**Window cleaning robot: product brief**

**Who and why**
- Households with tall or outward-facing framed windows that are unsafe to reach by hand.
- Our buyer is a distributor that sells to many resellers, each under its own name. A change of name must not touch the main tools.

**What it does**
- Holds itself on a vertical pane, single or double glazed, from one side only, and wipes it in any direction up to the frame.
- The user sprays the cleaner by hand. No tank is wanted.
- Cleans 1 m² in 5 minutes.

**Targets and limits**
- Volume: 100,000 a year.
- Size: at most 325 x 160 mm on the glass and 90 mm high.
- Mass: at most 1.1 kg, without leads and safety line.
- Mains failure: stays on the glass for at least 15 minutes.
- A safety line, independent of all power, catches it if it falls.
- Worn or dirty wiping surfaces change by hand, without tools.

**Must work with**
- The distributor's adapter: 24 V, 3.75 A, with a 5.5 x 2.1 mm barrel plug and an M8 x 0.75 screw collar. The robot is rated 24 V, 80 W.
- The distributor's 38 kHz infrared remote, also when the robot is on the outside and the user inside.

**Environment and standards**
- 0 to 40 °C, damp air, spray and dust from the pane.
- Household appliance safety to IEC 60335-1. It runs with nobody close by.

**The maker**
- A small-appliance firm with its own toolroom, plastics moulding, press shop, machining and assembly lines. Its regular suppliers cover castings, extrusions, rubber, springs, textiles, wire forms, sintered parts, motors, batteries, surface treatment and electronics.

**Design reasoning**

## What the pane asks for

I design for 1.0 kg, so the weight along the glass is 9.8 N. Working from one side rules out magnets with a partner behind the pane. That leaves suction.

Three cases size the machine:
- **Holding:** friction on wet glass must carry 9.8 N, also without mains.
- **Swinging:** the robot must lift its own weight sideways.
- **Wiping:** a pad must turn while it is pressed to the glass.

## The pads hold, walk and wipe

| Layout | At the brief's limits | Result |
|---|---|---|
| One suction cup between two tracks | Two 25 mm tracks in 160 mm leave 110 mm to wipe, and the tracks run over wet glass | Marks the pane |
| Two discs, 160 mm pads | Centres 162 mm apart; 1.1 kg x 9.81 x 0.081 m = 0.87 N m to swing | Almost fills the length; needs a bigger drive |
| Two discs, 145 mm pads | Centres 147 mm apart; 1.1 kg x 9.81 x 0.0735 m = 0.79 N m, or 0.72 N m at 1.0 kg | Chosen |

One pad stands while its motor swings the body round it. The other turns and scrubs, then they change roles. The pads clear each other by 2 mm.

Each pad is a leaky cup with an 84 mm opening and a flat wiping face out to 137 mm. Under the 3 mm cloth the ring's lower edge has a radius of only 1 mm: a full round over the pad's 12 mm height would end the flat face at 133 mm, 6 mm from the frame instead of 4 mm. I count full suction over the openings and half of it under the cloth. At 2,800 Pa, both pads give 2,800 x (0.0111 + 0.5 x 0.0184) m² = 57 N, so I load the structure with 58 N. At a friction coefficient of 0.4, an assumption for damp cloth, the grip at rest is 23 N against 9.8 N.

A 30° swing, 15° to each side of level, moves the robot's centre 2 x 73.5 x sin 15° = 38 mm. The flat faces span 147 + 137 = 284 mm but miss a strip of about 5 mm between them, which the next lane must overlap. Two lanes that fill each other's strip cover 284 + 137 = 421 mm, so 1 m² takes about 1 / (0.038 x 0.421 / 2) = 125 swings, or at most 2.4 s each within 5 minutes. At 70 rpm the wiping pad makes over two and a half turns in that time.

## A drive that lies flat and resists being turned back

A spur train of about 60:1 takes three stages of about 4:1 and needs a brake for a power cut. A worm does it in one stage and lets the motor lie across the body. A 385-size can motor, 27.7 mm across, lies with its axis at z = 33 mm.

The worm has one start and a 2.2 mm lead on an 8 mm pitch diameter, so its lead angle is 5°. It drives a 60-tooth wheel of module 0.7.

| Disc axis | Torque |
|---|---|
| Swing with the body level, plus lip seal | 0.72 + 0.05 = 0.77 N m |
| Wipe, plus lip seal | 28.5 N x 0.4 x 0.056 m + 0.05 = 0.69 N m |
| Drive, running | 30 mN m x 60 x 50% = 0.9 N m |
| Drive, at the current limit | 44 mN m x 60 x 50% = 1.3 N m |

An ordinary ferrite 385 motor is too weak for this duty. I specify a four-pole neodymium ring and 125 mN m at stall.

At 1.3 N m the tooth force is 1.3 / 0.021 = 62 N. It becomes thrust on the worm, and a 624 bearing between two shoulders of the gear case takes it both ways. The motor floats 0.3 mm each way, so its own bushes take none. The case passes the force to the chassis through a ring on the hub's boss, a dowel and two screws.

Each hub runs in a 6801 below and a 688 above, 16.5 mm apart. The upper one takes the pad's thrust, at most 28.5 N.

## One fan between the discs

A fan over each disc would want the space of the gears. One central fan serves both pads. Air leaks in through the cloth, passes the wheels' spokes and six ports round each hub, and runs beneath the gear cases to the fan's eye. It leaves round the fan motor, and a hood leads it to the side vents, away from boards and battery.

The impeller is 64 mm across. At 21,000 rpm its tips run at 70 m/s, and half of 1.2 kg/m³ x 70² is 2,900 Pa, about what I need. That leaves out the leak through the cloth, so the suction under the pads must be measured before release; if it falls short, the impeller must change. The motor gives 16 mN m, or 35 W at the shaft.

This motor sets the height. Its face is at z = 42.5 mm and its shaft's tail at 75.2 mm, under a crown of nearly 81 mm.

## When the mains fails

The pack is 14.8 V, 600 mAh. The fan draws 1.8 A from it, which gives 600 / 1,800 h = 20 minutes. Running the drives too, at 26 W on top of 27 W, would leave 8.9 Wh / 53 W = 10 minutes. So the battery feeds only the fan and the electronics.

The fan motor is wound for 18 V and still makes about 1,800 Pa from the pack. That is 37 N on the glass and 15 N of grip. Suction falls with the square of the voltage, so at about 12 V, or 3 V a cell, the grip only equals the weight.

The safety line ends in a knot inside a well of the chassis, under a 3 mm roof. A fall therefore pulls on the piece that carries everything else, and presses the cover against it at the rope's slot.

## Pieces and how they are made

At 100,000 a year, moulds and dies suit nearly every piece. The larger mouldings have draft and walls of about 2 mm, and most draw straight.

| Pieces | Material | Process and what it asks |
|---|---|---|
| Top cover, chassis, inner cover | ABS V0 | Injection moulded; flame class for unattended running |
| Wheels, pad rings, vents, louvre, badge, button, bezel | ABS | Injection moulded |
| Lamp window | PC, tinted | Injection moulded; passes infrared |
| Gear cases, fan mount, impeller, shroud | PA6-GF30 | Injection moulded; shroud welded to the blades |
| Worm wheels | Acetal | Injection moulded; teeth draw straight |
| Worms, impeller bush | Brass C360 | Turned in one chucking |
| Motor plates | Galvanised steel DX51D | Stamped in a progressive die |
| Lip seals | NBR | Pressed; no flash on the sealing face |
| Gasket, cushion, battery tape; label | Foam; PET | Die cut |
| Pads | Microfibre fabric | Formed and sewn, elastic in the hem |
| Boards | FR4 | Etched and reflowed; main and side boards varnished against damp |

Motors, bearings, battery, socket, switch, sensors, connectors, rope and 38 screws are bought.

## Wires and remote

No wire crosses a turning joint. The drive motors' wires leave the suction room in notches under the gasket. A comb on the fan mount grips the battery, supply and button leads. No two plugs on the main board are alike.

One infrared receiver looks up through the lamp window. The other looks down through the glass from a spot 8.7 mm outside the nearest pad.

## Assembly and service

1. Lower bearings go into the chassis and lip seals under it, then gear cases, worm wheels and motors with their worms from above.
2. The inner cover closes the suction room on two dowels and eight screws.
3. Fan, boards and battery follow. The top cover is plugged in and screwed on from below.
4. The rope is threaded and knotted, and its well is plugged.
5. The wheels are screwed on, and the pad rings snap over them.

The user pulls a ring off by hand to wash or change its pad. With both pads off, six cover screws open the robot for a new battery.

## Against the brief

| Target | Verdict |
|---|---|
| 325 x 160 x 90 mm | Met: 292 x 145 x 81.2 mm, over the badge |
| 1.1 kg | To be tested: 1.0 kg estimated |
| Holds on a vertical pane | To be tested: 11 N of grip against 9.8 N while one pad stands and the other slides |
| Wipes up to the frame | Missed: the flat face ends 4 mm inside the pad's edge, and round pads leave the corners. These windows are unsafe to reach by hand, so the rest needs an edge wiper, which isn't in the model yet. Question to the buyer: may it stay unwiped instead? |
| 1 m² in 5 min | To be tested; the control program is still to be written |
| 15 min without mains | To be tested: 20 min from nominal capacity; cold or aged cells give less. Aged cells must still give 15 / 60 x 1.8 = 0.45 Ah at 0 °C and stay well above 12 V, or the pack must grow, and the mass with it |
| 24 V, 80 W | To be tested: an estimated 2.2 A for the fan and at most 1.1 A for the drives make (2.2 + 1.1) x 24 = 79 W. The fan's converter can pass about 5 A x 18 V = 90 W, so its limit must come down if the measured draw is higher. Both drives at their running torque would take 1.5 A, and the robot 89 W, so their joint current limit is 1.1 A. That leaves the discs 1.3 N m together, against 0.72 + 2 x 0.05 = 0.82 N m when the wiping disc helps to lift, or 0.9 + (0.85 - 0.72) + 0.05 = 1.08 N m with a cloth that grips with 0.53 |
| Adapter's plug and collar | Met: 4.5 mm of M8 x 0.75 thread stands over the nut |
| Remote from both sides | To be tested |
| Safety line | To be tested by drops; the anchor for the line's far end isn't in the model yet and must be chosen first |
| Change by hand | To be tested: about 50 N to pull a ring off |
| Reseller's name | Met: badge and label are separate pieces |
| 0 to 40 °C, damp, IEC 60335-1 | To be tested |
| 100,000 a year | To be tested on the line; not costed |

Three risks stay open:
- **Standing pad:** by the wiping estimate it grips with 0.6 N m, and with less while it also carries the weight. A level body asks for 0.72 N m. The wiping disc must turn against the swing, so that its reaction helps to lift. The standing pad's 11 N is only about 15% over the weight, and a robot that slips may fall on someone. The cloth must grip sprayed glass with well over 0.4, for 80 W leaves the fan little more, yet with less than (0.9 - 0.05) / (28.5 x 0.056) = 0.53, or wiping overloads the drive; friction tests must show both.
- **Worm:** at 50% efficiency a 5° worm is on the edge of holding by itself. Static friction and the motor's drag must supply the margin. If a loaded disc creeps back with the power off, the worm needs a smaller lead angle or the drive a brake.
- **Drive motor:** its stall torque needs the supplier's curve before release.

Open points, not yet in the model that follows:
- **Release waits for:** the pads' grip, the fan's suction and draw, the worms' hold, the safety line's anchor and drop tests, the pack's cold capacity, the drive motor's torque curve and the buyer's answer on the rest of the border.

design.py (build123d, millimetres) builds the pieces and their assembly, and ends with product, the parts list, where each made piece names the folder of its shop programs. Its other words: bodies: what moves as one, the first standing still; joins: how the copies of a body hold; joints: a tree, each at 0 in the pose drawn; holds_by: the pair that keeps a setting, or hand, or load; stops: copies that meet at the end of a range; couples: gears, screws, belts and cables; cables: drawn only; order: each copy with the way it comes from, and how far; show: about six seconds of the product at work; stands: false if it is held, hung or bolted down; mounted: what a wall, door or bench holds; yearly: how many are made in a year; spec: the ratings, loads, sizes and flows of such a product; drives: what moves each axis. Part 1 of 2:

FILE: design.py
import functools
import math

from build123d import *

# The glass is z = 0; y runs along the body toward the lamps.

WALL = 2.0
DISC_Y = 73.5  # each disc axis from the fan axis
PILOT, CLEAR, BOSS = 2.3, 3.3, 6.4  # for 2.9 thread-forming screws
SMALL_PILOT, SMALL_CLEAR, SMALL_BOSS = 1.7, 2.5, 5.0  # for 2.2 thread-forming screws

# Top cover
Z_SEAM = 28.0
RIM = [(69.0, 141.0, Z_SEAM), (68.8, 140.8, 35.0), (67.2, 139.6, 42.0), (60.5, 135.0, 50.0), (30.0, 92.0, 82.5)]  # half width, half length, height
Z_CROWN, CROWN_ALONG, CROWN_ACROSS = 81.0, 345.0, 150.0  # the crown's height and its two radii
WAIST_X, SCOOP_R, Z_SCOOP, SCOOP_LEAN, SCOOP_FALL, SCOOP_BLEND = 33.0, 225.0, 61.5, 22.0, 11.0, 2.5
PANEL_Y, Z_PANEL, PANEL_TILT, PANEL_HALF, PANEL_FLARE, PANEL_LEAN = 61.0, 66.3, 7.5, 18.5, 16.0, 25.0
HOLE_D, HOLE_ROWS = 1.8, [(46.0, 15, 5.4), (42.0, 14, 6.0)]  # radius about the disc axis, count, degrees apart
VENT_HALF, Z_VENT_END, Z_VENT_TOP, VENT_PORTS, VENT_PITCH, VENT_PORT = 45.5, 70.3, 74.3, 5, 8.0, (5.0, 7.0)
VENT_BACK, VENT_BEAD, PANEL_BLEND = WALL + 0.05, 0.5, 1.2
LOUVRE_W, LOUVRE_H = 29.0, 6.0
WINDOW_FROM, WINDOW_CORNER, WINDOW_TO, WINDOW_NEAR, WINDOW_FAR = 3.5, 40.5, 46.0, 15.8, 26.0  # along and across its panel
WINDOW_T, WINDOW_SINK = 1.3, 1.0
LAMP_Y, LAMP_PITCH, EYE_Y = 90.0, 11.2, 73.0
BADGE_D, BADGE_T, Z_BADGE = 32.0, 1.6, 79.6
LABEL_W, LABEL_L, LABEL_T = 35.5, 12.0, 0.25
Z_SEAT, SEAT_D, BUTTON_Y, SOCKET_Y = 61.0, 19.0, -84.7, -102.4
BEZEL_D, SLEEVE_D, BUTTON_D, BUTTON_TRAVEL, SOCKET_THREAD = 17.5, 13.8, 11.0, 0.3, 8.0
SOCKET_L, SOCKET_FLATS = 8.5, 7.1  # 4.5 of thread stands over the nut for the plug's screw collar; two flats keep the socket from turning
SLEEVE_L = 2.5
CUSHION_D, CUSHION_T, CUSHION_GAP = 4.0, 1.5, 1.0  # foam between the button's stem and the switch
NOTCH_D, NOTCH_Y, Z_NOTCH = 12.0, 141.0, 39.0
ROPE_Y, ROPE_D = -131.5, 4.0
ROPE_SLOT, ROPE_BEND, Z_FAIRLEAD = ROPE_D + 1.4, 3.0, 43.0  # the rope's way through the cover, and the radius that it is pulled over
GUSSET_Y = 14.0

# Chassis
Z_UNDER = 16.0
Z_FLOOR = Z_UNDER + WALL
TRAY_HALF_W, TRAY_HALF_L, TRAY_DRAFT, TRAY_BLEND, LIP_H = 68.7, 140.7, 7.0, 5.0, 2.5
Z_CURB, Z_DECK, Z_HOUSING = 25.0, 26.0, 40.5  # the suction room's wall, the inner cover's flange and its top
ROOM_HALF, BAY_HALF, BAY_END, TAP_X, TAP_Y = 25.0, 15.0, 61.0, -33.0, 52.0
TUBE_D, TUBE_L, Z_TAP = 5.0, 6.0, 34.0  # the pressure sensor's tube, and the floor of its socket
AIR_PORTS, AIR_R = 6, (14.5, 21.5)
Z_PILLAR = 36.0
WELL_Y, WELL_D, Z_KNOT, Z_ANCHOR, KNOT_D, KNOT_L = -128.5, 13.0, 35.0, 38.0, 11.5, 14.0  # the rope's knot pulls against the roof of a well
PILLARS = [(s * x, y) for s in (1, -1) for x, y in ((41.0, 114.5), (58.0, 0.0), (41.0, -114.5))]
LUGS = [(s * x, s * y) for s in (1, -1) for x, y in ((-25.0, 96.0), (25.0, 96.0), (45.0, 71.0), (45.0, 25.0))]
DOWELS, DOWEL_D, Z_DOWEL = [(32.0, 83.0), (-32.0, -78.0)], 4.0, 33.5  # one beside each hub; they enter the inner cover before the bearings do
GASKET_T, GASKET_EDGES = 1.5, (0.25, 3.75)
WIRE_X, WIRE_NOTCH, WIRE_D, WIRE_PITCH = 58.7, (3.0, 1.6), 1.3, 1.4  # the motor wires lie in a notch, and the gasket closes on them

# Disc drives
MODULE, TEETH, PRESSURE, FACE, MESH_PLAY = 0.7, 60, 20.0, 6.0, 0.05  # MESH_PLAY is added to the centre distance
WORM_PITCH_D, LEAD, WORM_ROOT_LAND = 8.0, 2.2, 0.65  # one start, right-handed, lead angle 5 degrees; its thinned thread gives the backlash
ROOT_CLEAR = 0.3  # between the worm's tip and the wheel's root; the warm wheel grows into it and into the backlash
WORM_D, WORM_ROOT = WORM_PITCH_D + 2 * MODULE, WORM_PITCH_D - 2.5 * MODULE
WORM_HUB_D, WORM_MID, WORM_FACE, WORM_SHOULDER, WORM_L = 6.0, 16.5, 14.0, 31.8, 38.7  # from its hub end
WORM_BORE, WORM_BORE_DEPTH = 2.28, 11.0  # pressed on the motor's shaft
CLIP_BORE, CLIP_D, CLIP_T, CLIP_PLAY = 3.2, 7.0, 0.6, 0.05  # DIN 6799
CENTRES = (MODULE * TEETH + WORM_PITCH_D) / 2 + MESH_PLAY
WORM_Y, Z_WORM = DISC_Y - CENTRES, 33.0
MOTOR_X, MOTOR_D, MOTOR_L, MOTOR_SHAFT, MOTOR_BOSS, MOTOR_PITCH = 19.5, 27.7, 37.8, 2.3, 8.0, 16.0  # 385 can motor
PLATE_T, PLATE_HALF, MOTOR_FLOAT, CRADLE_X = 1.5, 8.0, 0.3, 48.0  # the motor floats each way along its axis, so its bushes take no thrust
HUMP_FROM, Z_HUMP_KNEE, HUMP_SLOPE = 15.0, 43.2, 40.0
BLEED_D, BLEEDS = 2.5, [(52.5, WORM_Y + s * 6.0) for s in (1, -1)]  # the fan draws 0.4 l/s of cooling air through these and along each motor
HUB_BEARING, TOP_BEARING, WORM_BEARING = (12, 21, 5), (8, 16, 5), (4, 13, 5)  # 6801, 688 and 624, each with two rubber seals: bore, outside, width
WORM_X = WORM_MID  # the worm's hub end, so that its middle faces the disc axis
THRUST_X = WORM_X - WORM_SHOULDER - WORM_BEARING[2] / 2  # the worm bearing's middle
WORM_JOURNAL, HUB_SEAT = WORM_BEARING[0] + 0.005, HUB_BEARING[1] - 0.1  # press fits
HUB_TIGHT = 0.05  # the hub's oversize in its bearings
Z_HUB_END, Z_HUB_BEARING, Z_TOP_BEARING, HUB_FLATS, INSERT_D = 11.0, 19.0, 35.5, 9.0, 4.0
HUB_BOSS_D, Z_CASE, Z_CASE_TOP = HUB_SEAT + 4.4, Z_HUB_BEARING + HUB_BEARING[2], Z_HOUSING - WALL - 0.3  # the gear case stands on the hub's boss
CASE_T, CASE_R, TROUGH_HALF = 1.7, 22.6, 13.3
CASE_SCREWS, CASE_DOWEL, CASE_DOWEL_D = [(0.0, DISC_Y + 18.5), (-7.0, WORM_Y)], (6.0, WORM_Y), 3.0
SEAL_R, SEAL_TIP_R, SEAL_PRESS = 24.0, 30.0, 0.5  # the lip is drawn free, SEAL_PRESS into the wheel's land

# Wheels, rings and pads
PAD_D, PAD_H, CLOTH, PAD_OPENING, HEM_D = 145.0, 12.0, 3.0, 84.0, 108.0
ELASTIC_D = 2.0
WHEEL_R, Z_WHEEL, Z_LAND, SPOKES, WHEEL_RIBS, KEYS, KEY_W = 48.0, 12.4, 13.5, 9, 12, 6, 6.0
KEY_POINT, KEY_FUNNEL = 2.1, 4.3  # 45 degree lead-ins on the keys and on their slots
RING_RIBS, RING_PLAY, Z_RING_TOP = 24, 0.2, 14.3
FINGER_W, FINGER_T, FINGER_SLIT, BARB = 8.0, 1.1, 1.2, 0.4  # one spring finger between each two keys
PIPS, PIP_R, PIP_D, PIP_H = 36, 58.0, 1.6, 0.8  # they bite into the cloth and turn it

# Fan
FAN_D, FAN_EYE, BLADES, BLADE_T, Z_BLADES, BLADE_H, DISC_T = 64.0, 26.0, 9, 1.3, 30.0, 5.5, 1.5
SHROUD_T, FAN_ROOM_R, COLLAR_R, Z_COLLAR, VANES = 1.2, 35.0, 25.0, 56.0, 6
FAN_MOTOR_D, FAN_MOTOR_L, FAN_SHAFT, FAN_BOSS, FAN_PITCH = 35.8, 30.0, 3.175, 13.0, 25.0  # 500-series face
BUSH_D, BUSH_BORE, BUSH_CHAMFER = 5.0, 3.15, 0.3  # pressed on the fan motor's shaft
HOOD_R, Z_HOOD, Z_SILL, HOOD_WINDOW = 32.2, 75.3, 58.3, (28.0, 45.0)  # a window behind each vent: its width at the sill and at the top
Z_FAN_MOTOR = Z_HOUSING + WALL
SUPPLY_D, BATTERY_D, SIGNAL_D = 1.6, 1.4, 1.0  # wires
COMB, COMB_END, Z_COMB = {"battery": (40.5, BATTERY_D, 3), "supply": (46.0, SUPPLY_D, 2), "button": (50.5, SIGNAL_D, 2)}, 53.5, 46.5  # a comb on the fan mount grips these leads: x, wire, count
FAN_LUGS = [(sx * 38.5, sy * 15.5) for sx in (1, -1) for sy in (1, -1)]

# Boards and battery
BOARD_T = 1.6
Z_MAIN, MAIN_R, MAIN_FROM, MAIN_STEP = 44.5, 52.0, 41.0, (11.0, 67.0)
MAIN_POSTS = [(-43.0, 69.0), (-32.0, 106.0), (32.0, 106.0), (40.0, 80.0)]
MAIN_RESTS, MAIN_PILOTS, MAIN_PILOT_D = [(-1.0, 53.0), (17.0, 77.0)], [(-21.5, 54.0), (17.0, 91.5)], 2.0  # under the plugs; the pilots steer the sensor's tube into its socket
SIDE_X, SIDE_Y, SIDE_W, SIDE_L, Z_SIDE = -53.0, 34.0, 15.0, 54.0, 26.0
SIDE_POSTS, SIDE_EYE = [(SIDE_X, 20.0), (SIDE_X, 57.0)], (SIDE_X, 12.0)
KEY_BOARD, KEY_PITCH, Z_KEY, SWITCH_H = (36.0, 17.0), 26.0, 50.7, 5.0
KEY_WIRES = (0.0, BUTTON_Y + 6)
KEY_POSTS = [(s * KEY_PITCH / 2, BUTTON_Y) for s in (1, -1)]
PH, XH, VH = (2.0, 3.9, 4.5, 6.0, 8.0), (2.5, 4.9, 5.75, 7.0, 9.8), (3.96, 5.8, 8.5, 9.7, 16.0)  # JST pitch, width beyond the pins, depth, height, height mated
SERIES = {"PH": PH, "XH": XH, "VH": VH}
SOCKETS = {  # on the main board, no two alike and 5 or more apart: series and pins, x, y
    "supply": ("VH2", 4.5, 46.5), "fan": ("VH3", -12.3, 46.5), "battery": ("XH3", -29.3, 45.0), "side": ("XH5", -31.0, 61.5),
    "button": ("PH2", -2.6, 62.5), "drive A": ("XH2", 16.0, 71.5), "drive B": ("XH4", 31.0, 71.5)}
SIDE_SOCKET = (SIDE_X, 43.5)
BATTERY_X, BATTERY_Y, BATTERY_W, BATTERY_L, TAPE_T = 45.5, -54.0, 29.0, 54.0, 1.0  # four 14500 cells, two by two

UP = (Align.CENTER, Align.CENTER, Align.MIN)
DOWN = (Align.CENTER, Align.CENTER, Align.MAX)
HALF_TURN = Rot(0, 0, 180)
BOTH = [Location(), HALF_TURN]  # the lamp end, the socket end
DISCS = [end * Pos(0, DISC_Y) for end in BOTH]


def sin(degrees):
    return math.sin(math.radians(degrees))


def cos(degrees):
    return math.cos(math.radians(degrees))


def tan(degrees):
    return math.tan(math.radians(degrees))


def polar(r, degrees):
    return r * cos(degrees), r * sin(degrees)


def level(z):
    return Plane.XY.offset(z)


def peg(d, root, tip, draft=1.0):
    """A boss or a cored hole along z: d across at its root, drafted toward its tip."""
    high, plane = abs(tip - root), Plane((0, 0, root), x_dir=(1, 0, 0), z_dir=(0, 0, tip - root))
    return Solid.make_cone(d / 2, d / 2 - high * tan(draft), high, plane) if draft else Solid.make_cylinder(d / 2, high, plane)


def rib(x, y, root, tip, draft=0.6):
    """A rib along z, x by y at its root."""
    with BuildPart() as p:
        with BuildSketch(level(root)):
            Rectangle(x, y)
        extrude(amount=tip - root, taper=draft)
    return p.part


def turned(*points):
    """The points (r, z), revolved about z."""
    with BuildPart() as p:
        with BuildSketch(Plane.XZ):
            Polygon(*points, align=None)
        revolve(axis=Axis.Z)
    return p.part


def dowel_hole(d, low, high):
    """Its play takes the scatter of two mouldings, and six crush ribs centre the dowel."""
    play, crush = 0.25, 0.6
    with BuildPart() as p:
        with BuildSketch(level(low)):
            Circle((d + play) / 2)
            with PolarLocations(d / 2 + crush - 0.01, 6):
                Circle(crush, mode=Mode.SUBTRACT)
        extrude(amount=high - low)
    return p.part


def outline(corners):
    """A face through corners (x, y, radius)."""
    with BuildSketch() as s:
        Polygon(*[c[:2] for c in corners], align=None)
        for x, y, r in corners:
            if r:
                fillet(s.vertices().sort_by_distance((x, y, 0))[0], r)
    return s.sketch


PANEL = Plane((0, PANEL_Y, Z_PANEL), x_dir=(1, 0, 0), z_dir=(0, sin(PANEL_TILT), cos(PANEL_TILT)))  # the sunk panel at the lamp end
STEP_LEAN = PANEL_LEAN - PANEL_TILT
STEP = Plane((0, -PANEL_Y, Z_PANEL), x_dir=(1, 0, 0), z_dir=(0, -cos(STEP_LEAN), sin(STEP_LEAN)))  # the step above the label
LAMPS = [(k * LAMP_PITCH, LAMP_Y) for k in (-1, 0, 1)]
Z_LAMP = Z_PANEL - (LAMP_Y - PANEL_Y) * tan(PANEL_TILT) + 0.9  # the lamps' tips
Z_PARTS = Z_MAIN + BOARD_T
BUTTON_FOOT = Z_KEY + BOARD_T + SWITCH_H - Z_SEAT


def rim(t):
    """The cover's banded rim as a solid, t inside its outer face."""
    leans = [math.atan2(a[0] - b[0], b[2] - a[2]) for a, b in zip(RIM, RIM[1:])]
    with BuildPart() as p:
        for (w, l, z), below, above in zip(RIM, [-leans[0], *leans], [*leans, leans[-1]]):
            mitre, lean = t / math.cos((above - below) / 2), (above + below) / 2
            inset, drop = mitre * math.cos(lean), t if z == Z_SEAM else mitre * math.sin(lean)
            with BuildSketch(level(z - drop)):
                SlotOverall(2 * (l - inset), 2 * (w - inset), rotation=90)
        loft(ruled=True)
    return p.part


def scoop(*points):
    """The points (x, z), swept along the right-hand scoop's arc."""
    axis = Axis((WAIST_X + SCOOP_R, 0, 0), (0, 0, 1))
    with BuildPart() as p:
        with BuildSketch(Plane.XZ, mode=Mode.PRIVATE) as section:
            Polygon(*points, align=None)
        revolve(section.sketch.rotate(axis, -40), axis=axis, revolution_arc=80)
    return p.part


def waist(z, t=0.0):
    """A point (x, z), t behind the scoop's steep wall."""
    return WAIST_X - t / cos(SCOOP_LEAN) - (z - Z_SCOOP) * tan(SCOOP_LEAN), z


def window_outline(grow):
    with BuildSketch() as s:
        with BuildLine():
            Polyline((-WINDOW_FAR, WINDOW_CORNER), (-WINDOW_NEAR, WINDOW_FROM), (WINDOW_NEAR, WINDOW_FROM), (WINDOW_FAR, WINDOW_CORNER))
            ThreePointArc((WINDOW_FAR, WINDOW_CORNER), (0, WINDOW_TO), (-WINDOW_FAR, WINDOW_CORNER))
        make_face()
        fillet(s.vertices(), 2)
        if grow:
            offset(amount=grow)
    return s.sketch


def seat_outline(grow):
    with BuildSketch() as s:
        SlotCenterPoint((0, (BUTTON_Y + SOCKET_Y) / 2), (0, BUTTON_Y), SEAT_D + 2 * grow)
    return s.sketch


def fairlead():
    """The rope's slot in the rim; its floor is round both ways, like a sheave's groove."""
    groove = ROPE_SLOT / 2 + 0.3
    with BuildPart() as p:
        with BuildSketch(level(Z_FAIRLEAD)):
            SlotCenterPoint((0, ROPE_Y - 3), (0, ROPE_Y), ROPE_SLOT)
        extrude(amount=12, taper=-1)
        with BuildPart(Plane.YZ, mode=Mode.PRIVATE) as sheave:
            with Locations((ROPE_Y - ROPE_SLOT / 2 - ROPE_BEND, Z_FAIRLEAD)):
                Cylinder(ROPE_BEND + groove, 2 * ROPE_SLOT)
                Torus(ROPE_BEND + groove, groove, mode=Mode.SUBTRACT)
        add(sheave.part, mode=Mode.SUBTRACT)
    return p.part


@functools.cache
def skin(t=0.0):
    """The cover as one solid, t inside its outer face."""
    with BuildPart() as p:
        # crown, arched both ways
        half = 75.0
        sag = half**2 / (2 * (CROWN_ACROSS - t))
        edge = Z_CROWN - t - sag
        with BuildSketch(Plane.XZ):
            with BuildLine():
                Bezier((-half, edge), (0, edge + 2 * sag), (half, edge))
                Polyline((half, edge), (half, 0), (-half, 0), (-half, edge))
            make_face()
        spine = Axis((0, 0, Z_CROWN - CROWN_ALONG), (1, 0, 0))
        add(revolve(axis=spine, revolution_arc=64, mode=Mode.PRIVATE).rotate(spine, -32))
        # waist: a steep wall and a falling floor on each side
        with Locations(*BOTH):
            add(scoop(waist(-15, t), (150, -15), (150, 95), waist(95, t)), mode=Mode.SUBTRACT)
        if t == 0:
            fillet(p.edges().sort_by(lambda e: (e @ 0.5).Z)[-2:], SCOOP_BLEND)
        floor = lambda x: (x, Z_SCOOP - t / cos(SCOOP_FALL) - (x - WAIST_X) * tan(SCOOP_FALL))
        with Locations(*BOTH):
            add(scoop((WAIST_X - 6, 10), (80, 10), floor(80), floor(WAIST_X - t - 1), (WAIST_X - 6, Z_SCOOP - t - 3)))
        add(rim(t), mode=Mode.INTERSECT)
        # sunk panels at both ends
        deep, reach = 14.0, 85.0
        grow = deep * tan(PANEL_LEAN) + t * tan(45 - PANEL_LEAN / 2)
        near = PANEL_HALF + grow * tan(45 - PANEL_FLARE / 2)
        far = near + (reach + grow) * tan(PANEL_FLARE)
        mouth = outline([(-near, -grow, 2 + grow), (near, -grow, 2 + grow), (far, reach, 0), (-far, reach, 0)])
        with Locations(*BOTH):
            add(extrude(PANEL.offset(deep - t) * mouth, amount=-deep, taper=PANEL_LEAN, mode=Mode.PRIVATE), mode=Mode.SUBTRACT)
        if t == 0:  # their brows are blended
            over_floor = lambda at: PANEL.to_local_coords(Vector(0, abs(at.Y), at.Z)).Z
            fillet([e for e in p.edges(Select.LAST) if over_floor(e @ 0.5) > 2], PANEL_BLEND)
        # level seat of button and socket, recesses of window and badge, rope notch and fairlead
        extrude(level(Z_SEAT - t) * seat_outline(-t), amount=-4, taper=-10)
        extrude(level(Z_SEAT - t) * seat_outline(t), amount=6, taper=-10, mode=Mode.SUBTRACT)
        extrude(PANEL.offset(-WINDOW_SINK - t) * window_outline(0.1 + t), amount=3, taper=-10, mode=Mode.SUBTRACT)
        add(peg(BADGE_D + 0.3 + 2 * t, Z_BADGE - t, Z_CROWN + 1, -2), mode=Mode.SUBTRACT)
        with Locations((0, NOTCH_Y)):
            add(peg(NOTCH_D - 4 + 2 * t, Z_NOTCH - t, Z_NOTCH + 20, -12), mode=Mode.SUBTRACT)
        if t == 0:
            add(fairlead(), mode=Mode.SUBTRACT)
    return p.part


def vent_outline(inset):
    with BuildSketch(Plane.YZ.offset(20)) as s:
        foot, head = VENT_HALF + 0.6 - inset, VENT_HALF - 0.6 - inset
        with BuildLine():
            Polyline((-head, Z_VENT_END - inset), (-foot, Z_SCOOP - 4), (foot, Z_SCOOP - 4), (head, Z_VENT_END - inset))
            ThreePointArc((head, Z_VENT_END - inset), (0, Z_VENT_TOP - inset), (-head, Z_VENT_END - inset))
        make_face()
        fillet(s.vertices().group_by(Axis.Y)[-1], 1.5)
    return s.sketch


@functools.cache
def openings():
    """The two side slots and the slot above the label, as the core forms them from below."""
    with BuildPart() as side:
        extrude(vent_outline(0), amount=25)
        add(scoop((WAIST_X + 0.3, 50), (60, 50), (60, 90), (WAIST_X + 0.3, 90)), mode=Mode.SUBTRACT)
    with BuildPart() as rear:
        with BuildSketch(level(Z_PANEL - 5)):
            with Locations((0, -PANEL_Y + 3.2)):
                Rectangle(LOUVRE_W + 0.7, 7)
        extrude(amount=5 + LOUVRE_H, taper=1)
    return [side.part, HALF_TURN * side.part, rear.part]


@functools.cache
def cover_room():
    """The room under the cover, less the bosses, tubes and ribs that hang in it."""
    with BuildPart() as p:
        add(skin(WALL))
        with BuildSketch(level(Z_SEAM - 1)):  # rebate for the chassis' lip
            SlotOverall(2 * RIM[0][1] - WALL - 0.1, 2 * RIM[0][0] - WALL - 0.1, rotation=90)
        extrude(amount=LIP_H + 1.3, taper=1.5)
        with Locations(*PILLARS):
            add(peg(BOSS, Z_PILLAR + 20, Z_PILLAR, 0.7), mode=Mode.SUBTRACT)
        with Locations(*KEY_POSTS):
            add(peg(SMALL_BOSS, Z_SEAT + 3, Z_KEY + BOARD_T), mode=Mode.SUBTRACT)
        with Locations(*LAMPS):
            add(peg(7.2, Z_LAMP, Z_LAMP - 8), mode=Mode.SUBTRACT)
        with Locations((0, ROPE_Y)):
            add(peg(ROPE_SLOT + 6, 56, Z_FAIRLEAD), mode=Mode.SUBTRACT)
        with Locations(*[(sx * 64, sy * GUSSET_Y) for sx in (1, -1) for sy in (1, -1)]):
            add(rib(9, 1.5, 52, Z_SEAM + 6), mode=Mode.SUBTRACT)
    return p.part


@functools.cache
def cover_holes():
    """All that the core pierces or bores from below."""
    with BuildPart() as pierced:
        with BuildSketch(level(Z_SEAT + 3)):
            for r, count, pitch in HOLE_ROWS:  # two rows at each end
                with Locations(*DISCS), PolarLocations(r, count, 90 - pitch * (count - 1) / 2, pitch * count):
                    Circle(HOLE_D / 2)
            with Locations((0, BUTTON_Y)):
                Circle(SLEEVE_D / 2 + 0.1)
            with BuildSketch(mode=Mode.PRIVATE) as flatted:
                Circle(SOCKET_THREAD / 2 + 0.1)
                Rectangle(SOCKET_FLATS + 0.15, 2 * SOCKET_THREAD, mode=Mode.INTERSECT)
            add(Pos(0, SOCKET_Y) * flatted.sketch)
        extrude(amount=-9)
    return [*openings(), *pierced.solids(),
            *[Pos(x, y) * peg(4.6, Z_LAMP - 9, Z_LAMP) for x, y in LAMPS],  # light tubes
            Pos(0, EYE_Y) * rib(16, 11, Z_PANEL - 8, Z_PANEL + 1, 1),  # the infrared receiver's view
            *[Pos(x, y) * peg(PILOT + 0.1, Z_PILLAR - 1, Z_PILLAR + 13, 0.5) for x, y in PILLARS],
            *[Pos(x, y) * peg(SMALL_PILOT + 0.1, Z_KEY, Z_SEAT, 0.5) for x, y in KEY_POSTS]]


def make_top_cover():
    with BuildPart() as p:
        add(skin())
        add(cover_room(), mode=Mode.SUBTRACT)
        add(cover_holes(), mode=Mode.SUBTRACT)
    return p.part


def make_vent():
    """The black strip in a scoop's wall, with its five exhaust ports."""
    shell = lambda front, back, low, high: scoop(waist(low, back), waist(low, front), waist(high, front), waist(high, back))
    with BuildPart() as p:
        extrude(vent_outline(0.15), amount=25)
        add(shell(0.05, VENT_BACK, Z_SCOOP - 0.3, Z_CROWN), mode=Mode.INTERSECT)
        with BuildPart():  # bead along the foot
            extrude(vent_outline(0.4), amount=25)
            add(shell(-VENT_BEAD, 0.5, Z_SCOOP + 0.3, Z_SCOOP + 1.5), mode=Mode.INTERSECT)
        with BuildPart() as tabs:  # glued behind the wall
            with Locations(*[(WAIST_X, s * VENT_HALF, Z_SCOOP + 3.8) for s in (1, -1)]):
                Box(20, 10, 5)
            add(shell(VENT_BACK, VENT_BACK + 1.2, Z_SCOOP, Z_CROWN), mode=Mode.INTERSECT)
        with BuildSketch(Plane.YZ.offset(20)):
            with Locations((0, (Z_SCOOP + Z_VENT_TOP) / 2 - 0.4)), GridLocations(VENT_PITCH, 0, VENT_PORTS, 1):
                RectangleRounded(*VENT_PORT, 1.5)
        extrude(amount=25, mode=Mode.SUBTRACT)
    return p.part


def make_louvre():
    """The dark strip above the label: two rows of slits that let warm air out."""
    with BuildPart() as p:
        with BuildSketch():
            Rectangle(LOUVRE_W, LOUVRE_H)
        extrude(amount=WALL - 0.1)
        with BuildSketch():  # flange, glued behind the wall
            Rectangle(LOUVRE_W + 5, LOUVRE_H)
        extrude(amount=-1)
        with BuildSketch():
            with GridLocations(LOUVRE_W / 2 - 1, 2.3, 2, 2):
                SlotOverall(LOUVRE_W / 2 - 2.5, 1.1)
        extrude(amount=WALL, both=True, mode=Mode.SUBTRACT)
    return p.part


def make_window():
    with BuildPart() as p:
        extrude(window_outline(0), amount=WINDOW_T)
        with Locations((0, (LAMP_Y - PANEL_Y) / cos(PANEL_TILT), WINDOW_T)), GridLocations(LAMP_PITCH, 0, len(LAMPS), 1):
            Hole(1.8)
    return p.part


def make_badge():
    with BuildPart() as p:
        Cylinder(BADGE_D / 2, BADGE_T, align=UP)
        chamfer(p.edges().sort_by(Axis.Z)[-1], 0.3)
        r = BADGE_D / 2 - 1.3
        add(turned((r - 0.5, BADGE_T), (r - 0.2, BADGE_T - 0.3), (r + 0.2, BADGE_T - 0.3), (r + 0.5, BADGE_T)), mode=Mode.SUBTRACT)
    return p.part


LABEL_CORNERS = [(sx * LABEL_W / 2, sy * LABEL_L / 2, 1.5) for sx, sy in ((-1, -1), (1, -1), (1, 1), (-1, 1))]


def make_label():
    with BuildPart() as p:
        extrude(outline(LABEL_CORNERS), amount=LABEL_T)
    return p.part


def make_bezel():
    with BuildPart() as p:
        bore, r = BUTTON_D / 2 + 0.2, BEZEL_D / 2
        with BuildSketch(Plane.XZ):
            with BuildLine():
                Polyline((r, 0.6), (r, 0), (SLEEVE_D / 2, 0), (SLEEVE_D / 2, 0.3 - SLEEVE_L), (SLEEVE_D / 2 - 0.3, -SLEEVE_L), (bore, -SLEEVE_L), (bore + 0.05, 1.4))
                ThreePointArc((bore + 0.05, 1.4), ((bore + r) / 2, 1.7), (r, 0.6))
            make_face()
        revolve(axis=Axis.Z)
    return p.part


def make_button():
    """Its flange lies under the bezel, and its stem stands on the cushion over the switch."""
    with BuildPart() as p:
        r, foot, stem = BUTTON_D / 2, BUTTON_FOOT, BUTTON_FOOT + CUSHION_GAP
        with BuildSketch(Plane.XZ):
            with BuildLine():
                Polyline((r - 0.6, 2), (r - 0.1, 1.5), (r, -SLEEVE_L), (r + 1.2, -SLEEVE_L), (r + 1.2, foot), (r - 1.2, foot), (r - 1.3, 0.7), (1.3, 0.7), (1.2, stem), (0, stem), (0, 2.4))
                TangentArc((0, 2.4), (r - 0.6, 2), tangent=(1, 0))
            make_face()
        revolve(axis=Axis.Z)
    return p.part


def make_cushion():
    """Squeezed by a third: it takes up the button's tolerances, and presses far less than the switch needs."""
    with BuildPart() as p:
        Cylinder(CUSHION_D / 2, CUSHION_T, align=UP)
    return p.part


def room_corners(grow):
    """The suction room in plan, grown outward: both gear rooms, both motor bays and the pressure tap's bay."""
    x, y = ROOM_HALF + grow, DISC_Y + ROOM_HALF + grow
    end, near, far = BAY_END + grow, WORM_Y - BAY_HALF - grow, WORM_Y + BAY_HALF + grow
    big, small, hollow = ROOM_HALF - 1 + grow, 2 + grow, 6 - grow
    side = [(x, -y, big), (x, near, hollow), (end, near, small), (end, far, small), (x, far, hollow), (x, y, big)]
    other = [(-a, -b, r) for a, b, r in side]
    tip, high, low = TAP_X - 3 - grow, TAP_Y + 4 + grow, TAP_Y - 4 - grow
    return side + other[:1] + [(-x, high, hollow), (tip, high, small + 1), (tip, low, small + 1), (-x, low, hollow)] + other[1:]


def air_ports(root, tip):
    """The openings round one hub, between the chassis' spokes."""
    with BuildPart() as p:
        with BuildSketch(level(root)) as s:
            Circle(AIR_R[1])
            Circle(AIR_R[0], mode=Mode.SUBTRACT)
            with PolarLocations(sum(AIR_R) / 2, AIR_PORTS, 30):
                Rectangle(12, 6.5, mode=Mode.SUBTRACT)
            fillet(s.vertices(), 1.5)
        extrude(amount=tip - root)
    return p.part


def tray(t):
    """The chassis' outer shape, t inside its outer face."""
    with BuildPart() as p:
        with BuildSketch(level(Z_SEAM)):
            SlotOverall(2 * (TRAY_HALF_L - t), 2 * (TRAY_HALF_W - t), rotation=90)
        extrude(amount=Z_UNDER + t - Z_SEAM, taper=TRAY_DRAFT)
        fillet(p.edges().group_by(Axis.Z)[0], TRAY_BLEND - t)
    return p.part


def chassis_pockets():
    """What is cored from below: the screw wells, the rope's knot room and the board posts."""
    wells = [Pos(x, y) * peg(6.9, Z_UNDER - 1, Z_PILLAR - WALL) for x, y in PILLARS]
    posts = [Pos(x, y) * peg(3.6, Z_UNDER - 1, Z_MAIN - 11) for x, y in MAIN_POSTS]
    return [*wells, *posts, Pos(0, WELL_Y) * peg(WELL_D, Z_UNDER, Z_KNOT, 0.6)]


def drive_cradle():
    """On the chassis' floor for one drive: the slots of the motor plate, the saddle of the can, and the gear case's posts and dowel."""
    plate, top = MOTOR_X - PLATE_T / 2, Z_CASE - 0.3
    with BuildPart() as p:
        with Locations(*[(plate, WORM_Y + s * (PLATE_HALF - 0.2)) for s in (1, -1)]):
            add(rib(PLATE_T + 4, 4.4, Z_FLOOR, top))
        with Locations((plate, WORM_Y)):
            add(rib(PLATE_T + 2 * MOTOR_FLOAT + 0.1, 2 * PLATE_HALF + 0.25, top, Z_FLOOR), mode=Mode.SUBTRACT)
        with Locations((CRADLE_X, WORM_Y)):
            add(rib(1.6, 2 * BAY_HALF + 3, Z_FLOOR, Z_CURB - 1))
        with Locations((MOTOR_X - MOTOR_FLOAT, WORM_Y, Z_WORM)):
            Cylinder(MOTOR_D / 2 + 0.03, MOTOR_L, rotation=(0, 90, 0), align=UP, mode=Mode.SUBTRACT)
        with Locations(*CASE_SCREWS):
            add(peg(SMALL_BOSS, Z_FLOOR, Z_CASE))
        with Locations(CASE_DOWEL):
            r = CASE_DOWEL_D / 2
            add(turned((0, Z_FLOOR), (r + 0.7, Z_FLOOR), (r + 0.6, Z_CASE), (r, Z_CASE), (r, Z_CASE + CASE_T), (r - 0.5, Z_CASE + CASE_T + 1), (0, Z_CASE + CASE_T + 1)))
    return p.part


def make_chassis():
    with BuildPart() as p:
        add(tray(0))
        add(tray(WALL), mode=Mode.SUBTRACT)
        with BuildSketch(level(Z_SEAM)):  # lip that locates the cover
            SlotOverall(2 * TRAY_HALF_L - WALL + 0.1, 2 * TRAY_HALF_W - WALL + 0.1, rotation=90)
        extrude(amount=LIP_H, taper=1)
        with BuildSketch(level(Z_SEAM)):
            SlotOverall(2 * (TRAY_HALF_L - WALL), 2 * (TRAY_HALF_W - WALL), rotation=90)
        extrude(amount=LIP_H, mode=Mode.SUBTRACT)
        with BuildPart():  # wall of the suction room, with a notch for each motor's wires
            for foot, top, mode in ((3, 2.9, Mode.ADD), (1, 1.1, Mode.SUBTRACT)):
                loft([level(Z_FLOOR) * outline(room_corners(foot)), level(Z_CURB) * outline(room_corners(top))], ruled=True, mode=mode)
            with Locations(*BOTH), Locations((WIRE_X, WORM_Y - BAY_HALF - 2, Z_CURB)):
                Box(WIRE_NOTCH[0], 4, WIRE_NOTCH[1], align=DOWN, mode=Mode.SUBTRACT)
        with Locations(*BOTH):
            add(drive_cradle())
        # hub bearing seats, air ports and the rings that centre the lip seals
        seat, top = HUB_SEAT / 2, Z_CASE
        with Locations(*DISCS):
            add(peg(HUB_BOSS_D, Z_FLOOR, top))
            with PolarLocations(seat + 4.5, AIR_PORTS, 30):
                add(rib(7, 1.6, Z_FLOOR, top - 2))
            add(turned((0, Z_UNDER), (seat - 1.3, Z_UNDER), (seat - 1.3, Z_HUB_BEARING), (seat, Z_HUB_BEARING), (seat, top - 0.5), (seat + 0.4, top), (0, top)), mode=Mode.SUBTRACT)
            add(air_ports(Z_UNDER, Z_FLOOR), mode=Mode.SUBTRACT)
            add(turned((SEAL_R - 1.5, Z_UNDER), (SEAL_R - 1.3, Z_UNDER - 0.8), (SEAL_R - 0.2, Z_UNDER - 0.8), (SEAL_R, Z_UNDER)))
        with Locations(*BOTH), Locations(*CASE_SCREWS):
            add(peg(SMALL_PILOT + 0.1, Z_CASE, Z_FLOOR, 0.5), mode=Mode.SUBTRACT)
        # pillars for the cover's screws, posts and dowels for the inner cover, posts for the boards, rope anchor, battery cradle
        with Locations(*PILLARS):
            add(peg(10.6, Z_FLOOR, Z_PILLAR + 1))
            add(peg(BOSS + 0.4, Z_PILLAR + 1, Z_PILLAR, 20), mode=Mode.SUBTRACT)
            add(peg(CLEAR, Z_PILLAR, Z_PILLAR - WALL, 0), mode=Mode.SUBTRACT)
        with Locations(*LUGS):
            add(peg(BOSS - 0.2, Z_FLOOR, Z_DECK))
            add(peg(PILOT + 0.1, Z_DECK, Z_FLOOR - 0.5, 0.5), mode=Mode.SUBTRACT)
        for x, y in DOWELS:  # each is tied to the suction room's wall
            with Locations((x, y)):
                r = DOWEL_D / 2
                add(turned((0, Z_FLOOR), (r + 0.1, Z_FLOOR), (r, Z_DECK), (r, Z_DECK + WALL), (r - 0.8, Z_DOWEL), (0, Z_DOWEL)))
                with Locations((math.copysign(3.2, -x), 0)):
                    add(rib(5.2, 1.4, Z_FLOOR, Z_CURB - 1))
        with Locations(*MAIN_POSTS):
            add(peg(BOSS + 0.6, Z_FLOOR, Z_MAIN))
            add(peg(PILOT + 0.1, Z_MAIN, Z_MAIN - 9, 0.5), mode=Mode.SUBTRACT)
        with Locations(*SIDE_POSTS):
            add(peg(SMALL_BOSS, Z_FLOOR, Z_SIDE))
            add(peg(SMALL_PILOT + 0.1, Z_SIDE, Z_FLOOR, 0.5), mode=Mode.SUBTRACT)
        with Locations(SIDE_EYE):
            add(peg(6, Z_FLOOR, Z_UNDER, 0), mode=Mode.SUBTRACT)
        with BuildPart():  # the anchor's ribs run to the rim and to the suction room's wall
            with Locations((0, WELL_Y)):
                add(rib(TRAY_HALF_W + 4, 1.4, Z_FLOOR - 1, Z_CURB - 1))
                add(rib(1.4, 2 * (-WELL_Y - DISC_Y - ROOM_HALF - 2), Z_FLOOR - 1, Z_CURB - 1))
            add(tray(WALL / 2), mode=Mode.INTERSECT)
        with Locations((0, WELL_Y)):
            add(peg(WELL_D + 2 * WALL, Z_FLOOR - 0.5, Z_ANCHOR, 0.6))
        with Locations((0, ROPE_Y)):  # a neck reaches up to the cover's fairlead, so that a new rope can be threaded from outside
            r, top = ROPE_D / 2 + 0.5, Z_FAIRLEAD - 0.2
            add(peg(2 * (r + WALL), Z_ANCHOR, top))
            add(turned((0, Z_KNOT), (r + 0.6, Z_KNOT), (r, Z_KNOT + 0.8), (r + 0.1, top - 0.8), (r + 0.8, top), (0, top)), mode=Mode.SUBTRACT)
        with Locations((BATTERY_X, BATTERY_Y)):
            with GridLocations(0, BATTERY_L + 2.2, 1, 2):
                add(rib(16, 1.6, Z_FLOOR, Z_FLOOR + 7))
            with Locations((BATTERY_W / 2 + 1.1, 0)):
                add(rib(1.6, 26, Z_FLOOR, Z_FLOOR + 9))
        add(chassis_pockets(), mode=Mode.SUBTRACT)
    return p.part


def make_gasket():
    with BuildPart() as p:
        extrude(outline(room_corners(GASKET_EDGES[1])), amount=GASKET_T)
        extrude(outline(room_corners(GASKET_EDGES[0])), amount=GASKET_T, mode=Mode.SUBTRACT)
    return p.part


def make_gear_case():
    """Holds 1.5 g of plastic-safe grease (PAO with PTFE, NLGI 2) round worm and wheel. The inner cover is its lid, and the suction air passes beneath it.
    The worm's bearing stands between two shoulders, which take the thrust both ways."""
    _, d, wide = WORM_BEARING
    floor, near, end = Z_CASE + CASE_T, WORM_Y - PLATE_HALF - 0.02, TROUGH_HALF + CASE_T
    back, block, cheek = WORM_X - WORM_L - 0.8, d / 2 + CASE_T, MOTOR_X - MOTOR_FLOAT
    with BuildPart() as p:
        with BuildSketch(level(Z_CASE)):  # wheel room, worm trough, bearing block, and a cheek that holds the motor plate in mesh
            with Locations((0, DISC_Y)):
                Circle(CASE_R + CASE_T)
            Polygon((back - CASE_T, WORM_Y - block), (-end, WORM_Y - block), (-end, near - CASE_T), (cheek, near - CASE_T), (cheek, near), (end, near), (end, DISC_Y),
                    (-end, DISC_Y), (-end, WORM_Y + block), (back - CASE_T, WORM_Y + block), align=None)
        extrude(amount=Z_CASE_TOP - Z_CASE, taper=0.6)
        with Locations((0, DISC_Y)):
            add(peg(2 * CASE_R, floor, Z_CASE_TOP, -0.6), mode=Mode.SUBTRACT)
            r, foot = HUB_BOSS_D / 2 + 0.15, Z_CASE - CASE_T  # six crush ribs in a ring centre it on the hub's boss, and its floor keeps the lower bearing in
            add(turned((r, Z_CASE), (r + 0.03, foot), (r + 1.4, foot), (r + 1.5, Z_CASE)))
            with PolarLocations(r + 0.34, 6, start_angle=30):
                add(peg(1.2, Z_CASE, foot))
            add(peg(2 * r + 0.8, foot, foot + 0.8, 45), mode=Mode.SUBTRACT)  # its lead-in
            add(peg(HUB_BEARING[1] - 3.4, Z_CASE, floor, 0), mode=Mode.SUBTRACT)
        with Locations((0, near + 10)):
            add(rib(2 * TROUGH_HALF, 20, floor, Z_CASE_TOP, -0.6), mode=Mode.SUBTRACT)
        low = Z_WORM - d / 2
        with BuildSketch(Plane.YZ.offset(THRUST_X)):  # the bearing's seat, and its lead-in
            half = lambda z: d / 2 + 0.03 + (z - Z_WORM) * tan(0.6)
            Polygon(*[(WORM_Y + s * half(z), z) for s, z in ((-1, low), (1, low), (1, Z_CASE_TOP), (-1, Z_CASE_TOP))], align=None)
        extrude(amount=wide / 2 + 0.03, both=True, mode=Mode.SUBTRACT)
        with Locations((THRUST_X, WORM_Y)):
            add(rib(wide + 1, d + 1.1, Z_CASE_TOP, Z_CASE_TOP - 1, 26), mode=Mode.SUBTRACT)
        with Locations((back / 2, WORM_Y)):  # the shoulders touch the outer ring only
            add(rib(-back, d - 3.8, low, Z_CASE_TOP, -0.6), mode=Mode.SUBTRACT)
        with BuildSketch(Plane.YZ):  # an open slot for the worm's hub
            r = WORM_HUB_D / 2 + 0.4
            with Locations((WORM_Y, Z_WORM)):
                Circle(r)
                Polygon((-r, 0), (r, 0), (r + 0.2, FACE), (-r - 0.2, FACE), align=None)
        extrude(amount=end + 1, mode=Mode.SUBTRACT)
        with Locations((cheek + 10, WORM_Y + MOTOR_D / 4)):  # the motor's can closes this notch
            add(rib(20, MOTOR_D / 2 + 0.6, Z_CASE, Z_CASE_TOP, -0.6), mode=Mode.SUBTRACT)
        with Locations(*CASE_SCREWS):
            add(peg(SMALL_CLEAR, Z_CASE, floor, 0), mode=Mode.SUBTRACT)
        with Locations(CASE_DOWEL):
            add(dowel_hole(CASE_DOWEL_D, Z_CASE, floor), mode=Mode.SUBTRACT)
    return p.part


def hump(t):
    """The half-round cover of one drive motor, t outside its room."""
    r, foot = BAY_HALF + t, Z_DECK
    with BuildPart() as p:
        with BuildSketch(Plane.YZ):
            with BuildLine():
                dy, dz = polar(r, 1)
                spread = dy + (Z_WORM + dz - foot) * tan(1)
                Polyline((WORM_Y - dy, Z_WORM + dz), (WORM_Y - spread, foot), (WORM_Y + spread, foot), (WORM_Y + dy, Z_WORM + dz))
                ThreePointArc((WORM_Y + dy, Z_WORM + dz), (WORM_Y, Z_WORM + r), (WORM_Y - dy, Z_WORM + dz))
            make_face()
        extrude(amount=BAY_END + 5)
        with BuildSketch(Plane.XZ.offset(-WORM_Y)):
            end, knee, top = BAY_END + t, Z_HUMP_KNEE + t / 10, Z_WORM + r + 1
            Polygon((HUMP_FROM - t - 0.4, foot), (end, foot), (end - 0.3, knee), (end - 0.3 - (top - knee) * tan(HUMP_SLOPE), top), (HUMP_FROM - t, top), align=None)
        extrude(amount=r + 2, both=True, mode=Mode.INTERSECT)
    return p.part


def housing(t):
    """Both gear rooms and both humps, t outside the room; the fan's seat lies between them."""
    with BuildPart() as p:
        with BuildSketch(level(Z_DECK)):
            RectangleRounded(2 * (ROOM_HALF + t), 2 * (DISC_Y + ROOM_HALF + t), ROOM_HALF - 1 + t)
        extrude(amount=Z_HOUSING - WALL + t - Z_DECK, taper=1)
        with Locations(*BOTH):
            add(hump(t))
        r, step = FAN_ROOM_R + WALL - t, Z_HOUSING - WALL + t
        add(turned((0, Z_DECK + t), (r - 0.3, Z_DECK + t), (r, step), (r + 2.5, step), (r + 2.7, step + 15), (0, step + 15)), mode=Mode.SUBTRACT)
    return p.part


def make_inner_cover():
    deck_top, (_, seat_d, wide) = Z_DECK + WALL, TOP_BEARING
    with BuildPart() as p:
        with BuildSketch(level(Z_DECK)):
            add(outline(room_corners(GASKET_EDGES[1] + 0.75)))
            for x, y in LUGS:
                way = Vector(0, WORM_Y - abs(y)) if abs(x) > ROOM_HALF else Vector(-abs(x), DISC_Y - abs(y))
                way = Vector(math.copysign(1, x) * way.X, math.copysign(1, y) * way.Y).normalized()
                SlotCenterPoint(Vector(x, y) + way * 3, (x, y), BOSS + 1)
            for x, y in DOWELS:
                SlotCenterPoint((x - math.copysign(3, x), y), (x, y), BOSS + 1)
        extrude(amount=WALL)
        # the fan's round seat and its four bosses
        add(peg(2 * (FAN_ROOM_R + WALL) + 0.4, Z_DECK, Z_HOUSING, 0.8))
        for x, y in FAN_LUGS:
            with Locations((x, y)):
                add(peg(BOSS, Z_DECK, Z_HOUSING))
            with Locations(Rot(0, 0, math.degrees(math.atan2(y, x))) * Pos(FAN_ROOM_R + WALL + 1, 0)):
                add(rib(3.5, 2.6, Z_DECK, Z_HOUSING))
        add(turned((0, deck_top), (FAN_ROOM_R - 0.3, deck_top), (FAN_ROOM_R, Z_HOUSING), (0, Z_HOUSING)), mode=Mode.SUBTRACT)
        add(housing(WALL))
        with Locations(*DISCS):
            add(peg(seat_d + 2 * WALL, Z_HOUSING, Z_TOP_BEARING + wide + 2.5, 10))
            for turn in (0, 90):  # stiffening grid on each gear room
                with Locations(Rot(0, 0, turn)), GridLocations(0, 26, 1, 2):
                    add(rib(38, 1.2, Z_HOUSING, Z_HOUSING + 0.8))
        with Locations(*MAIN_RESTS, *MAIN_PILOTS):
            add(peg(3.2, Z_HOUSING, Z_MAIN - 0.2))
        with Locations(*MAIN_PILOTS):
            r = MAIN_PILOT_D / 2
            add(turned((0, Z_MAIN - 0.2), (r, Z_MAIN - 0.2), (r, Z_PARTS), (r - 0.5, Z_PARTS + 3.5), (0, Z_PARTS + 3.5)))
        add(housing(0), mode=Mode.SUBTRACT)
        with Locations(*BOTH), Locations((THRUST_X, WORM_Y)):  # a raised pad holds each worm bearing down
            add(rib(WORM_BEARING[2] + 4, WORM_BEARING[1] + 1, Z_HOUSING, Z_HOUSING + 1, 20))
            add(rib(WORM_BEARING[2] + 1, WORM_BEARING[1] - 3, Z_HOUSING - WALL, Z_WORM + WORM_BEARING[1] / 2 + 0.05, 20), mode=Mode.SUBTRACT)
        # seats of the upper hub bearings; their shoulders take the pads' thrust and keep each worm wheel level with its worm
        top = Z_TOP_BEARING + wide
        with Locations(*DISCS):
            add(peg(seat_d + 2 * WALL, Z_HOUSING - WALL, Z_TOP_BEARING))
            r = seat_d / 2
            add(turned((0, Z_TOP_BEARING), (r + 0.5, Z_TOP_BEARING), (r + 0.02, Z_TOP_BEARING + 0.6), (r + 0.02, top), (r - 1.2, top), (r - 1.2, top + 0.5), (0, top + 0.5)), mode=Mode.SUBTRACT)
        # ribs that hold down each motor, and its cooling holes
        with BuildPart() as saddle:
            with Locations((CRADLE_X, WORM_Y)):
                add(rib(1.6, 16, Z_WORM + BAY_HALF + 1, Z_WORM + 10))
            add(hump(1), mode=Mode.INTERSECT)
            with Locations((MOTOR_X, WORM_Y, Z_WORM)):
                Cylinder(MOTOR_D / 2 + 0.03, MOTOR_L, rotation=(0, 90, 0), align=UP, mode=Mode.SUBTRACT)
        add(HALF_TURN * saddle.part)
        with Locations(*BOTH), Locations(*BLEEDS):
            add(peg(BLEED_D, Z_WORM, Z_WORM + BAY_HALF + WALL, 0), mode=Mode.SUBTRACT)
        # the fan's flared inlet, and the funnel that takes the pressure sensor's tube
        eye = FAN_EYE / 2 - 0.5
        add(peg(2 * eye, deck_top, Z_BLADES + 0.5))
        add(turned((0, Z_DECK), (eye + 0.4, Z_DECK), (eye - 0.7, Z_DECK + 0.6), (eye - 1.2, Z_DECK + 1.8), (eye - 1.3, Z_BLADES + 0.5), (0, Z_BLADES + 0.5)), mode=Mode.SUBTRACT)
        with Locations((TAP_X, TAP_Y)):
            r, top = TUBE_D / 2 - 0.1, Z_TAP + TUBE_L - 0.5
            add(peg(2 * (r + WALL), deck_top, top))
            add(turned((0, Z_DECK), (r - 0.8, Z_DECK), (r - 0.9, Z_TAP), (r, Z_TAP), (r, top - 2), (r + 1.1, top), (0, top)), mode=Mode.SUBTRACT)
        with Locations(*DOWELS):
            add(dowel_hole(DOWEL_D, Z_DECK, deck_top), mode=Mode.SUBTRACT)
        with Locations(*LUGS):
            add(peg(CLEAR, Z_DECK, deck_top, 0), mode=Mode.SUBTRACT)
        with Locations(*FAN_LUGS):
            add(peg(PILOT + 0.15, Z_HOUSING, Z_DECK, 0.5), mode=Mode.SUBTRACT)
    return p.part


CUP_R, Z_CUP, Z_SHOULDER = FAN_MOTOR_D / 2 + 2.4, Z_FAN_MOTOR + 3, Z_FAN_MOTOR + 4.5

def make_fan_mount():
    """The lid of the fan's seat. The motor stands in a cup on six vanes; the air leaves round it, and a hood leads it to the two vents, away from the boards and the battery."""
    r = FAN_ROOM_R
    with BuildPart() as p:
        add(turned((r - 1.5, Z_HOUSING - 1.5), (r - 0.4, Z_HOUSING - 1.5), (r - 0.1, Z_HOUSING), (r + WALL, Z_HOUSING), (r + WALL - 0.04, Z_FAN_MOTOR + 0.3),
                   (COLLAR_R + WALL, Z_SHOULDER + 1.4), (COLLAR_R + WALL - 0.2, Z_COLLAR), (COLLAR_R + 0.2, Z_COLLAR), (COLLAR_R, Z_SHOULDER), (r - 1.6, Z_FAN_MOTOR - 0.2)))
        add(turned((FAN_BOSS / 2 + 0.1, Z_HOUSING), (CUP_R - 0.1, Z_HOUSING), (CUP_R, Z_CUP), (CUP_R - 1.7, Z_CUP), (CUP_R - 2.2, Z_CUP - 0.6), (CUP_R - 2.25, Z_FAN_MOTOR), (FAN_BOSS / 2 + 0.1, Z_FAN_MOTOR)))
        with BuildPart():
            with PolarLocations((CUP_R + r) / 2 - 1, VANES, 30):
                add(rib(r - CUP_R + 1, 1.8, Z_SHOULDER + 1, Z_HOUSING))
            add(turned((CUP_R - 1, Z_HOUSING), (r - 1, Z_HOUSING), (r - 1, Z_FAN_MOTOR), (COLLAR_R + 1, Z_SHOULDER), (COLLAR_R, Z_SHOULDER), (CUP_R, Z_CUP), (CUP_R - 1, Z_CUP - 1)), mode=Mode.INTERSECT)
        with BuildPart():  # hood, with its windows and a notch for the motor's wires
            foot, (sill, head) = Z_FAN_MOTOR + 1.5, HOOD_WINDOW
            add(turned((HOOD_R, foot), (HOOD_R + WALL, foot), (HOOD_R + WALL - 0.35, Z_HOOD), (HOOD_R + 0.35, Z_HOOD)))
            with BuildSketch(Plane.YZ):
                Polygon((-sill / 2, Z_SILL), (sill / 2, Z_SILL), (head / 2, Z_HOOD), (-head / 2, Z_HOOD), align=None)
            extrude(amount=r, both=True, mode=Mode.SUBTRACT)
            with Locations((0, HOOD_R + WALL / 2)):
                add(rib(2 * SUPPLY_D + 1, 3 * WALL, Z_HOOD, Z_HOOD - 3, 3), mode=Mode.SUBTRACT)
        with BuildPart():  # comb
            root, top = HOOD_R + 1.5, Z_COMB + 2.5
            with Locations(((root + COMB_END) / 2, 0)):
                add(rib(COMB_END - root, WALL, Z_HOUSING, top))
            for x, d, count in COMB.values():
                with Locations((x, 0)):
                    add(rib(count * (d + 0.05) + 0.1, 2 * WALL, top, Z_COMB - 1), mode=Mode.SUBTRACT)
        with BuildSketch(level(Z_HOUSING)):
            for x, y in FAN_LUGS:
                SlotCenterPoint(Vector(x, y) * 0.9, (x, y), BOSS + 1)
            Circle(r, mode=Mode.SUBTRACT)
        extrude(amount=WALL)
        with Locations(*FAN_LUGS, *[(0, s * FAN_PITCH / 2) for s in (1, -1)]):
            add(peg(CLEAR, Z_HOUSING, Z_FAN_MOTOR, 0), mode=Mode.SUBTRACT)
    return p.part


Z_BACK, BUSH_L = Z_BLADES + BLADE_H, BLADE_H + DISC_T


def make_impeller():
    """Back plate, hub and backward-curved blades; it turns anticlockwise seen from above."""
    with BuildPart() as p:
        add(peg(FAN_D, Z_BACK, Z_BACK + DISC_T, 0))
        add(turned((0, Z_BLADES), (BUSH_D - 0.1, Z_BLADES), (BUSH_D + 0.1, Z_BACK - 0.6), (BUSH_D + 0.7, Z_BACK), (0, Z_BACK)))
        with BuildSketch(level(Z_BACK), mode=Mode.PRIVATE) as blade:
            with BuildLine(mode=Mode.PRIVATE) as spine:
                ThreePointArc(polar(FAN_EYE / 2 + 2, 0), polar(23, -31), polar(FAN_D / 2 - 0.9, -52))
            SlotArc(spine.wire(), BLADE_T)
        with PolarLocations(0, BLADES):
            add(extrude(blade.sketch, amount=BLADE_H, dir=(0, 0, -1), taper=0.8, mode=Mode.PRIVATE))
        add(peg(BUSH_D, Z_BLADES, Z_BLADES + BUSH_L, 0), mode=Mode.SUBTRACT)
    return p.part


def make_impeller_bush():
    """Knurled outside; the impeller is moulded round it."""
    with BuildPart() as p:
        Cylinder(BUSH_D / 2, BUSH_L, align=UP)
        with Locations((0, 0, BUSH_L)):
            CounterSinkHole(BUSH_BORE / 2, BUSH_BORE / 2 + BUSH_CHAMFER, counter_sink_angle=90)
    return p.part


def make_shroud():
    """Welded on the blades; its lip centres it between their tips."""
    eye, low = FAN_EYE / 2, Z_BLADES - SHROUD_T
    with BuildPart() as p:
        add(turned((eye, low), (FAN_D / 2, low), (FAN_D / 2, Z_BLADES), (eye + 1.3, Z_BLADES), (eye + 1.1, Z_BLADES + 0.8), (eye, Z_BLADES + 0.8)))
    return p.part


def tooth_gap(depth):
    """The section of the gap that follows the tooth on -y, depth below the worm's axis.
    Each flank is the involute that mates with the worm's thread at this level, so the teeth wrap under the worm and lean with its lead.
    From the level at which it stands back farthest, a flank runs straight up: the mould draws off, and the worm drops in from above."""
    pitch, screw = MODULE * TEETH / 2, LEAD / math.tau
    reach = CENTRES - pitch
    root = CENTRES - math.sqrt((WORM_D / 2 + ROOT_CLEAR) ** 2 - max(depth, 0) ** 2)

    def flank(side):
        s = max(depth, side * screw / tan(PRESSURE))
        radius = math.hypot(reach, s)
        half = LEAD / 4 + (radius - reach) * tan(PRESSURE) - side * screw * math.atan2(s, reach)
        base = pitch * math.cos(math.atan(tan(PRESSURE) * reach / radius + side * screw * s / radius**2))
        involute = lambda r: math.sqrt((r / base) ** 2 - 1) - math.acos(base / r)
        middle = -90 if side > 0 else -90 + 360 / TEETH
        return [polar(r, middle + side * math.degrees(half / pitch + involute(pitch) - involute(r))) for r in (root, pitch + MODULE * 0.6, pitch + MODULE * 1.6)]

    one, other = flank(1), flank(-1)
    with BuildSketch(level(Z_WORM - depth)) as s:
        with BuildLine():
            ThreePointArc(*one)
            Line(one[2], other[2])
            ThreePointArc(*other[::-1])
            Line(other[0], one[0])
        make_face()
    return s.sketch


GEAR_RIM_R = MODULE * TEETH / 2 - 3.2


def make_worm_wheel():
    """Half-throated: two or three teeth at a time bear along lines 2.5 to 4 long, at 30 to 40 MPa under the rated torque."""
    low, high, tip = Z_WORM - FACE / 2, Z_WORM + FACE / 2, MODULE * (TEETH / 2 + 1)
    hub, spigot, shoulder = (HUB_BEARING[0] + HUB_TIGHT) / 2, (TOP_BEARING[0] + HUB_TIGHT) / 2, Z_CASE
    with BuildPart() as p:
        with BuildSketch(Plane.XZ):  # the blank's rim flares under the worm
            with BuildLine():
                Polyline((tip + MODULE / 2, low), (0, low), (0, high), (tip, high), (tip, Z_WORM))
                TangentArc((tip, Z_WORM), (tip + MODULE / 2, low), tangent=(0, -1))
            make_face()
        revolve(axis=Axis.Z)
        gap = loft([tooth_gap(FACE * k / 6) for k in range(-3, 4)], mode=Mode.PRIVATE)
        with PolarLocations(0, TEETH):
            add(gap, mode=Mode.SUBTRACT)
        add([peg(2 * GEAR_RIM_R, low, Z_WORM - 1, 3), peg(2 * GEAR_RIM_R, high, Z_WORM + 1, 3)], mode=Mode.SUBTRACT)
        top = Z_TOP_BEARING + TOP_BEARING[2] - 0.2
        add(turned((0, Z_HUB_END), (hub - 0.7, Z_HUB_END), (hub - 0.2, Z_HUB_END + 0.5), (hub - 0.1, Z_HUB_BEARING - 0.5), (hub, Z_HUB_BEARING), (hub, shoulder), (hub + 0.15, Z_WORM - 1),
                   (spigot + 1.2, Z_WORM + 1), (spigot + 1.1, Z_TOP_BEARING), (spigot, Z_TOP_BEARING), (spigot, top - 0.4), (spigot - 0.3, top), (0, top)))
        with BuildPart():  # six ribs, whose feet stand on the lower bearing's inner ring
            with PolarLocations(hub + 2, 6):
                add(rib(8, 1.6, Z_WORM - 1, shoulder))
            add(turned((0, shoulder), (hub + 1.3, shoulder), (hub + 5.5, Z_WORM - 1), (0, Z_WORM - 1)), mode=Mode.INTERSECT)
        with BuildSketch(Plane.XZ):  # two flats drive the wheel
            flat = Polygon((HUB_FLATS / 2 - 0.1, Z_HUB_END), (hub + 1, Z_HUB_END), (hub + 1, Z_HUB_BEARING - 0.5), (HUB_FLATS / 2, Z_HUB_BEARING - 0.5), align=None)
            mirror(flat, about=Plane.YZ)
        extrude(amount=hub, both=True, mode=Mode.SUBTRACT)
        add([peg(5.3, top, Z_HUB_END + 7, 0.6), peg(INSERT_D - 0.08, Z_HUB_END, Z_HUB_END + 7, 0)], mode=Mode.SUBTRACT)
    return p.part


WORM_START, WORM_END = WORM_MID - WORM_FACE / 2, WORM_MID + WORM_FACE / 2
WORM_PHASE = WORM_MID - LEAD / 4  # where a groove crosses +x; one faces +y at the middle
CLIP_FROM = WORM_SHOULDER + WORM_BEARING[2] + CLIP_PLAY  # the bearing's inner ring lies between the shoulder and the clip
CLIP_TO = CLIP_FROM + CLIP_T + CLIP_PLAY
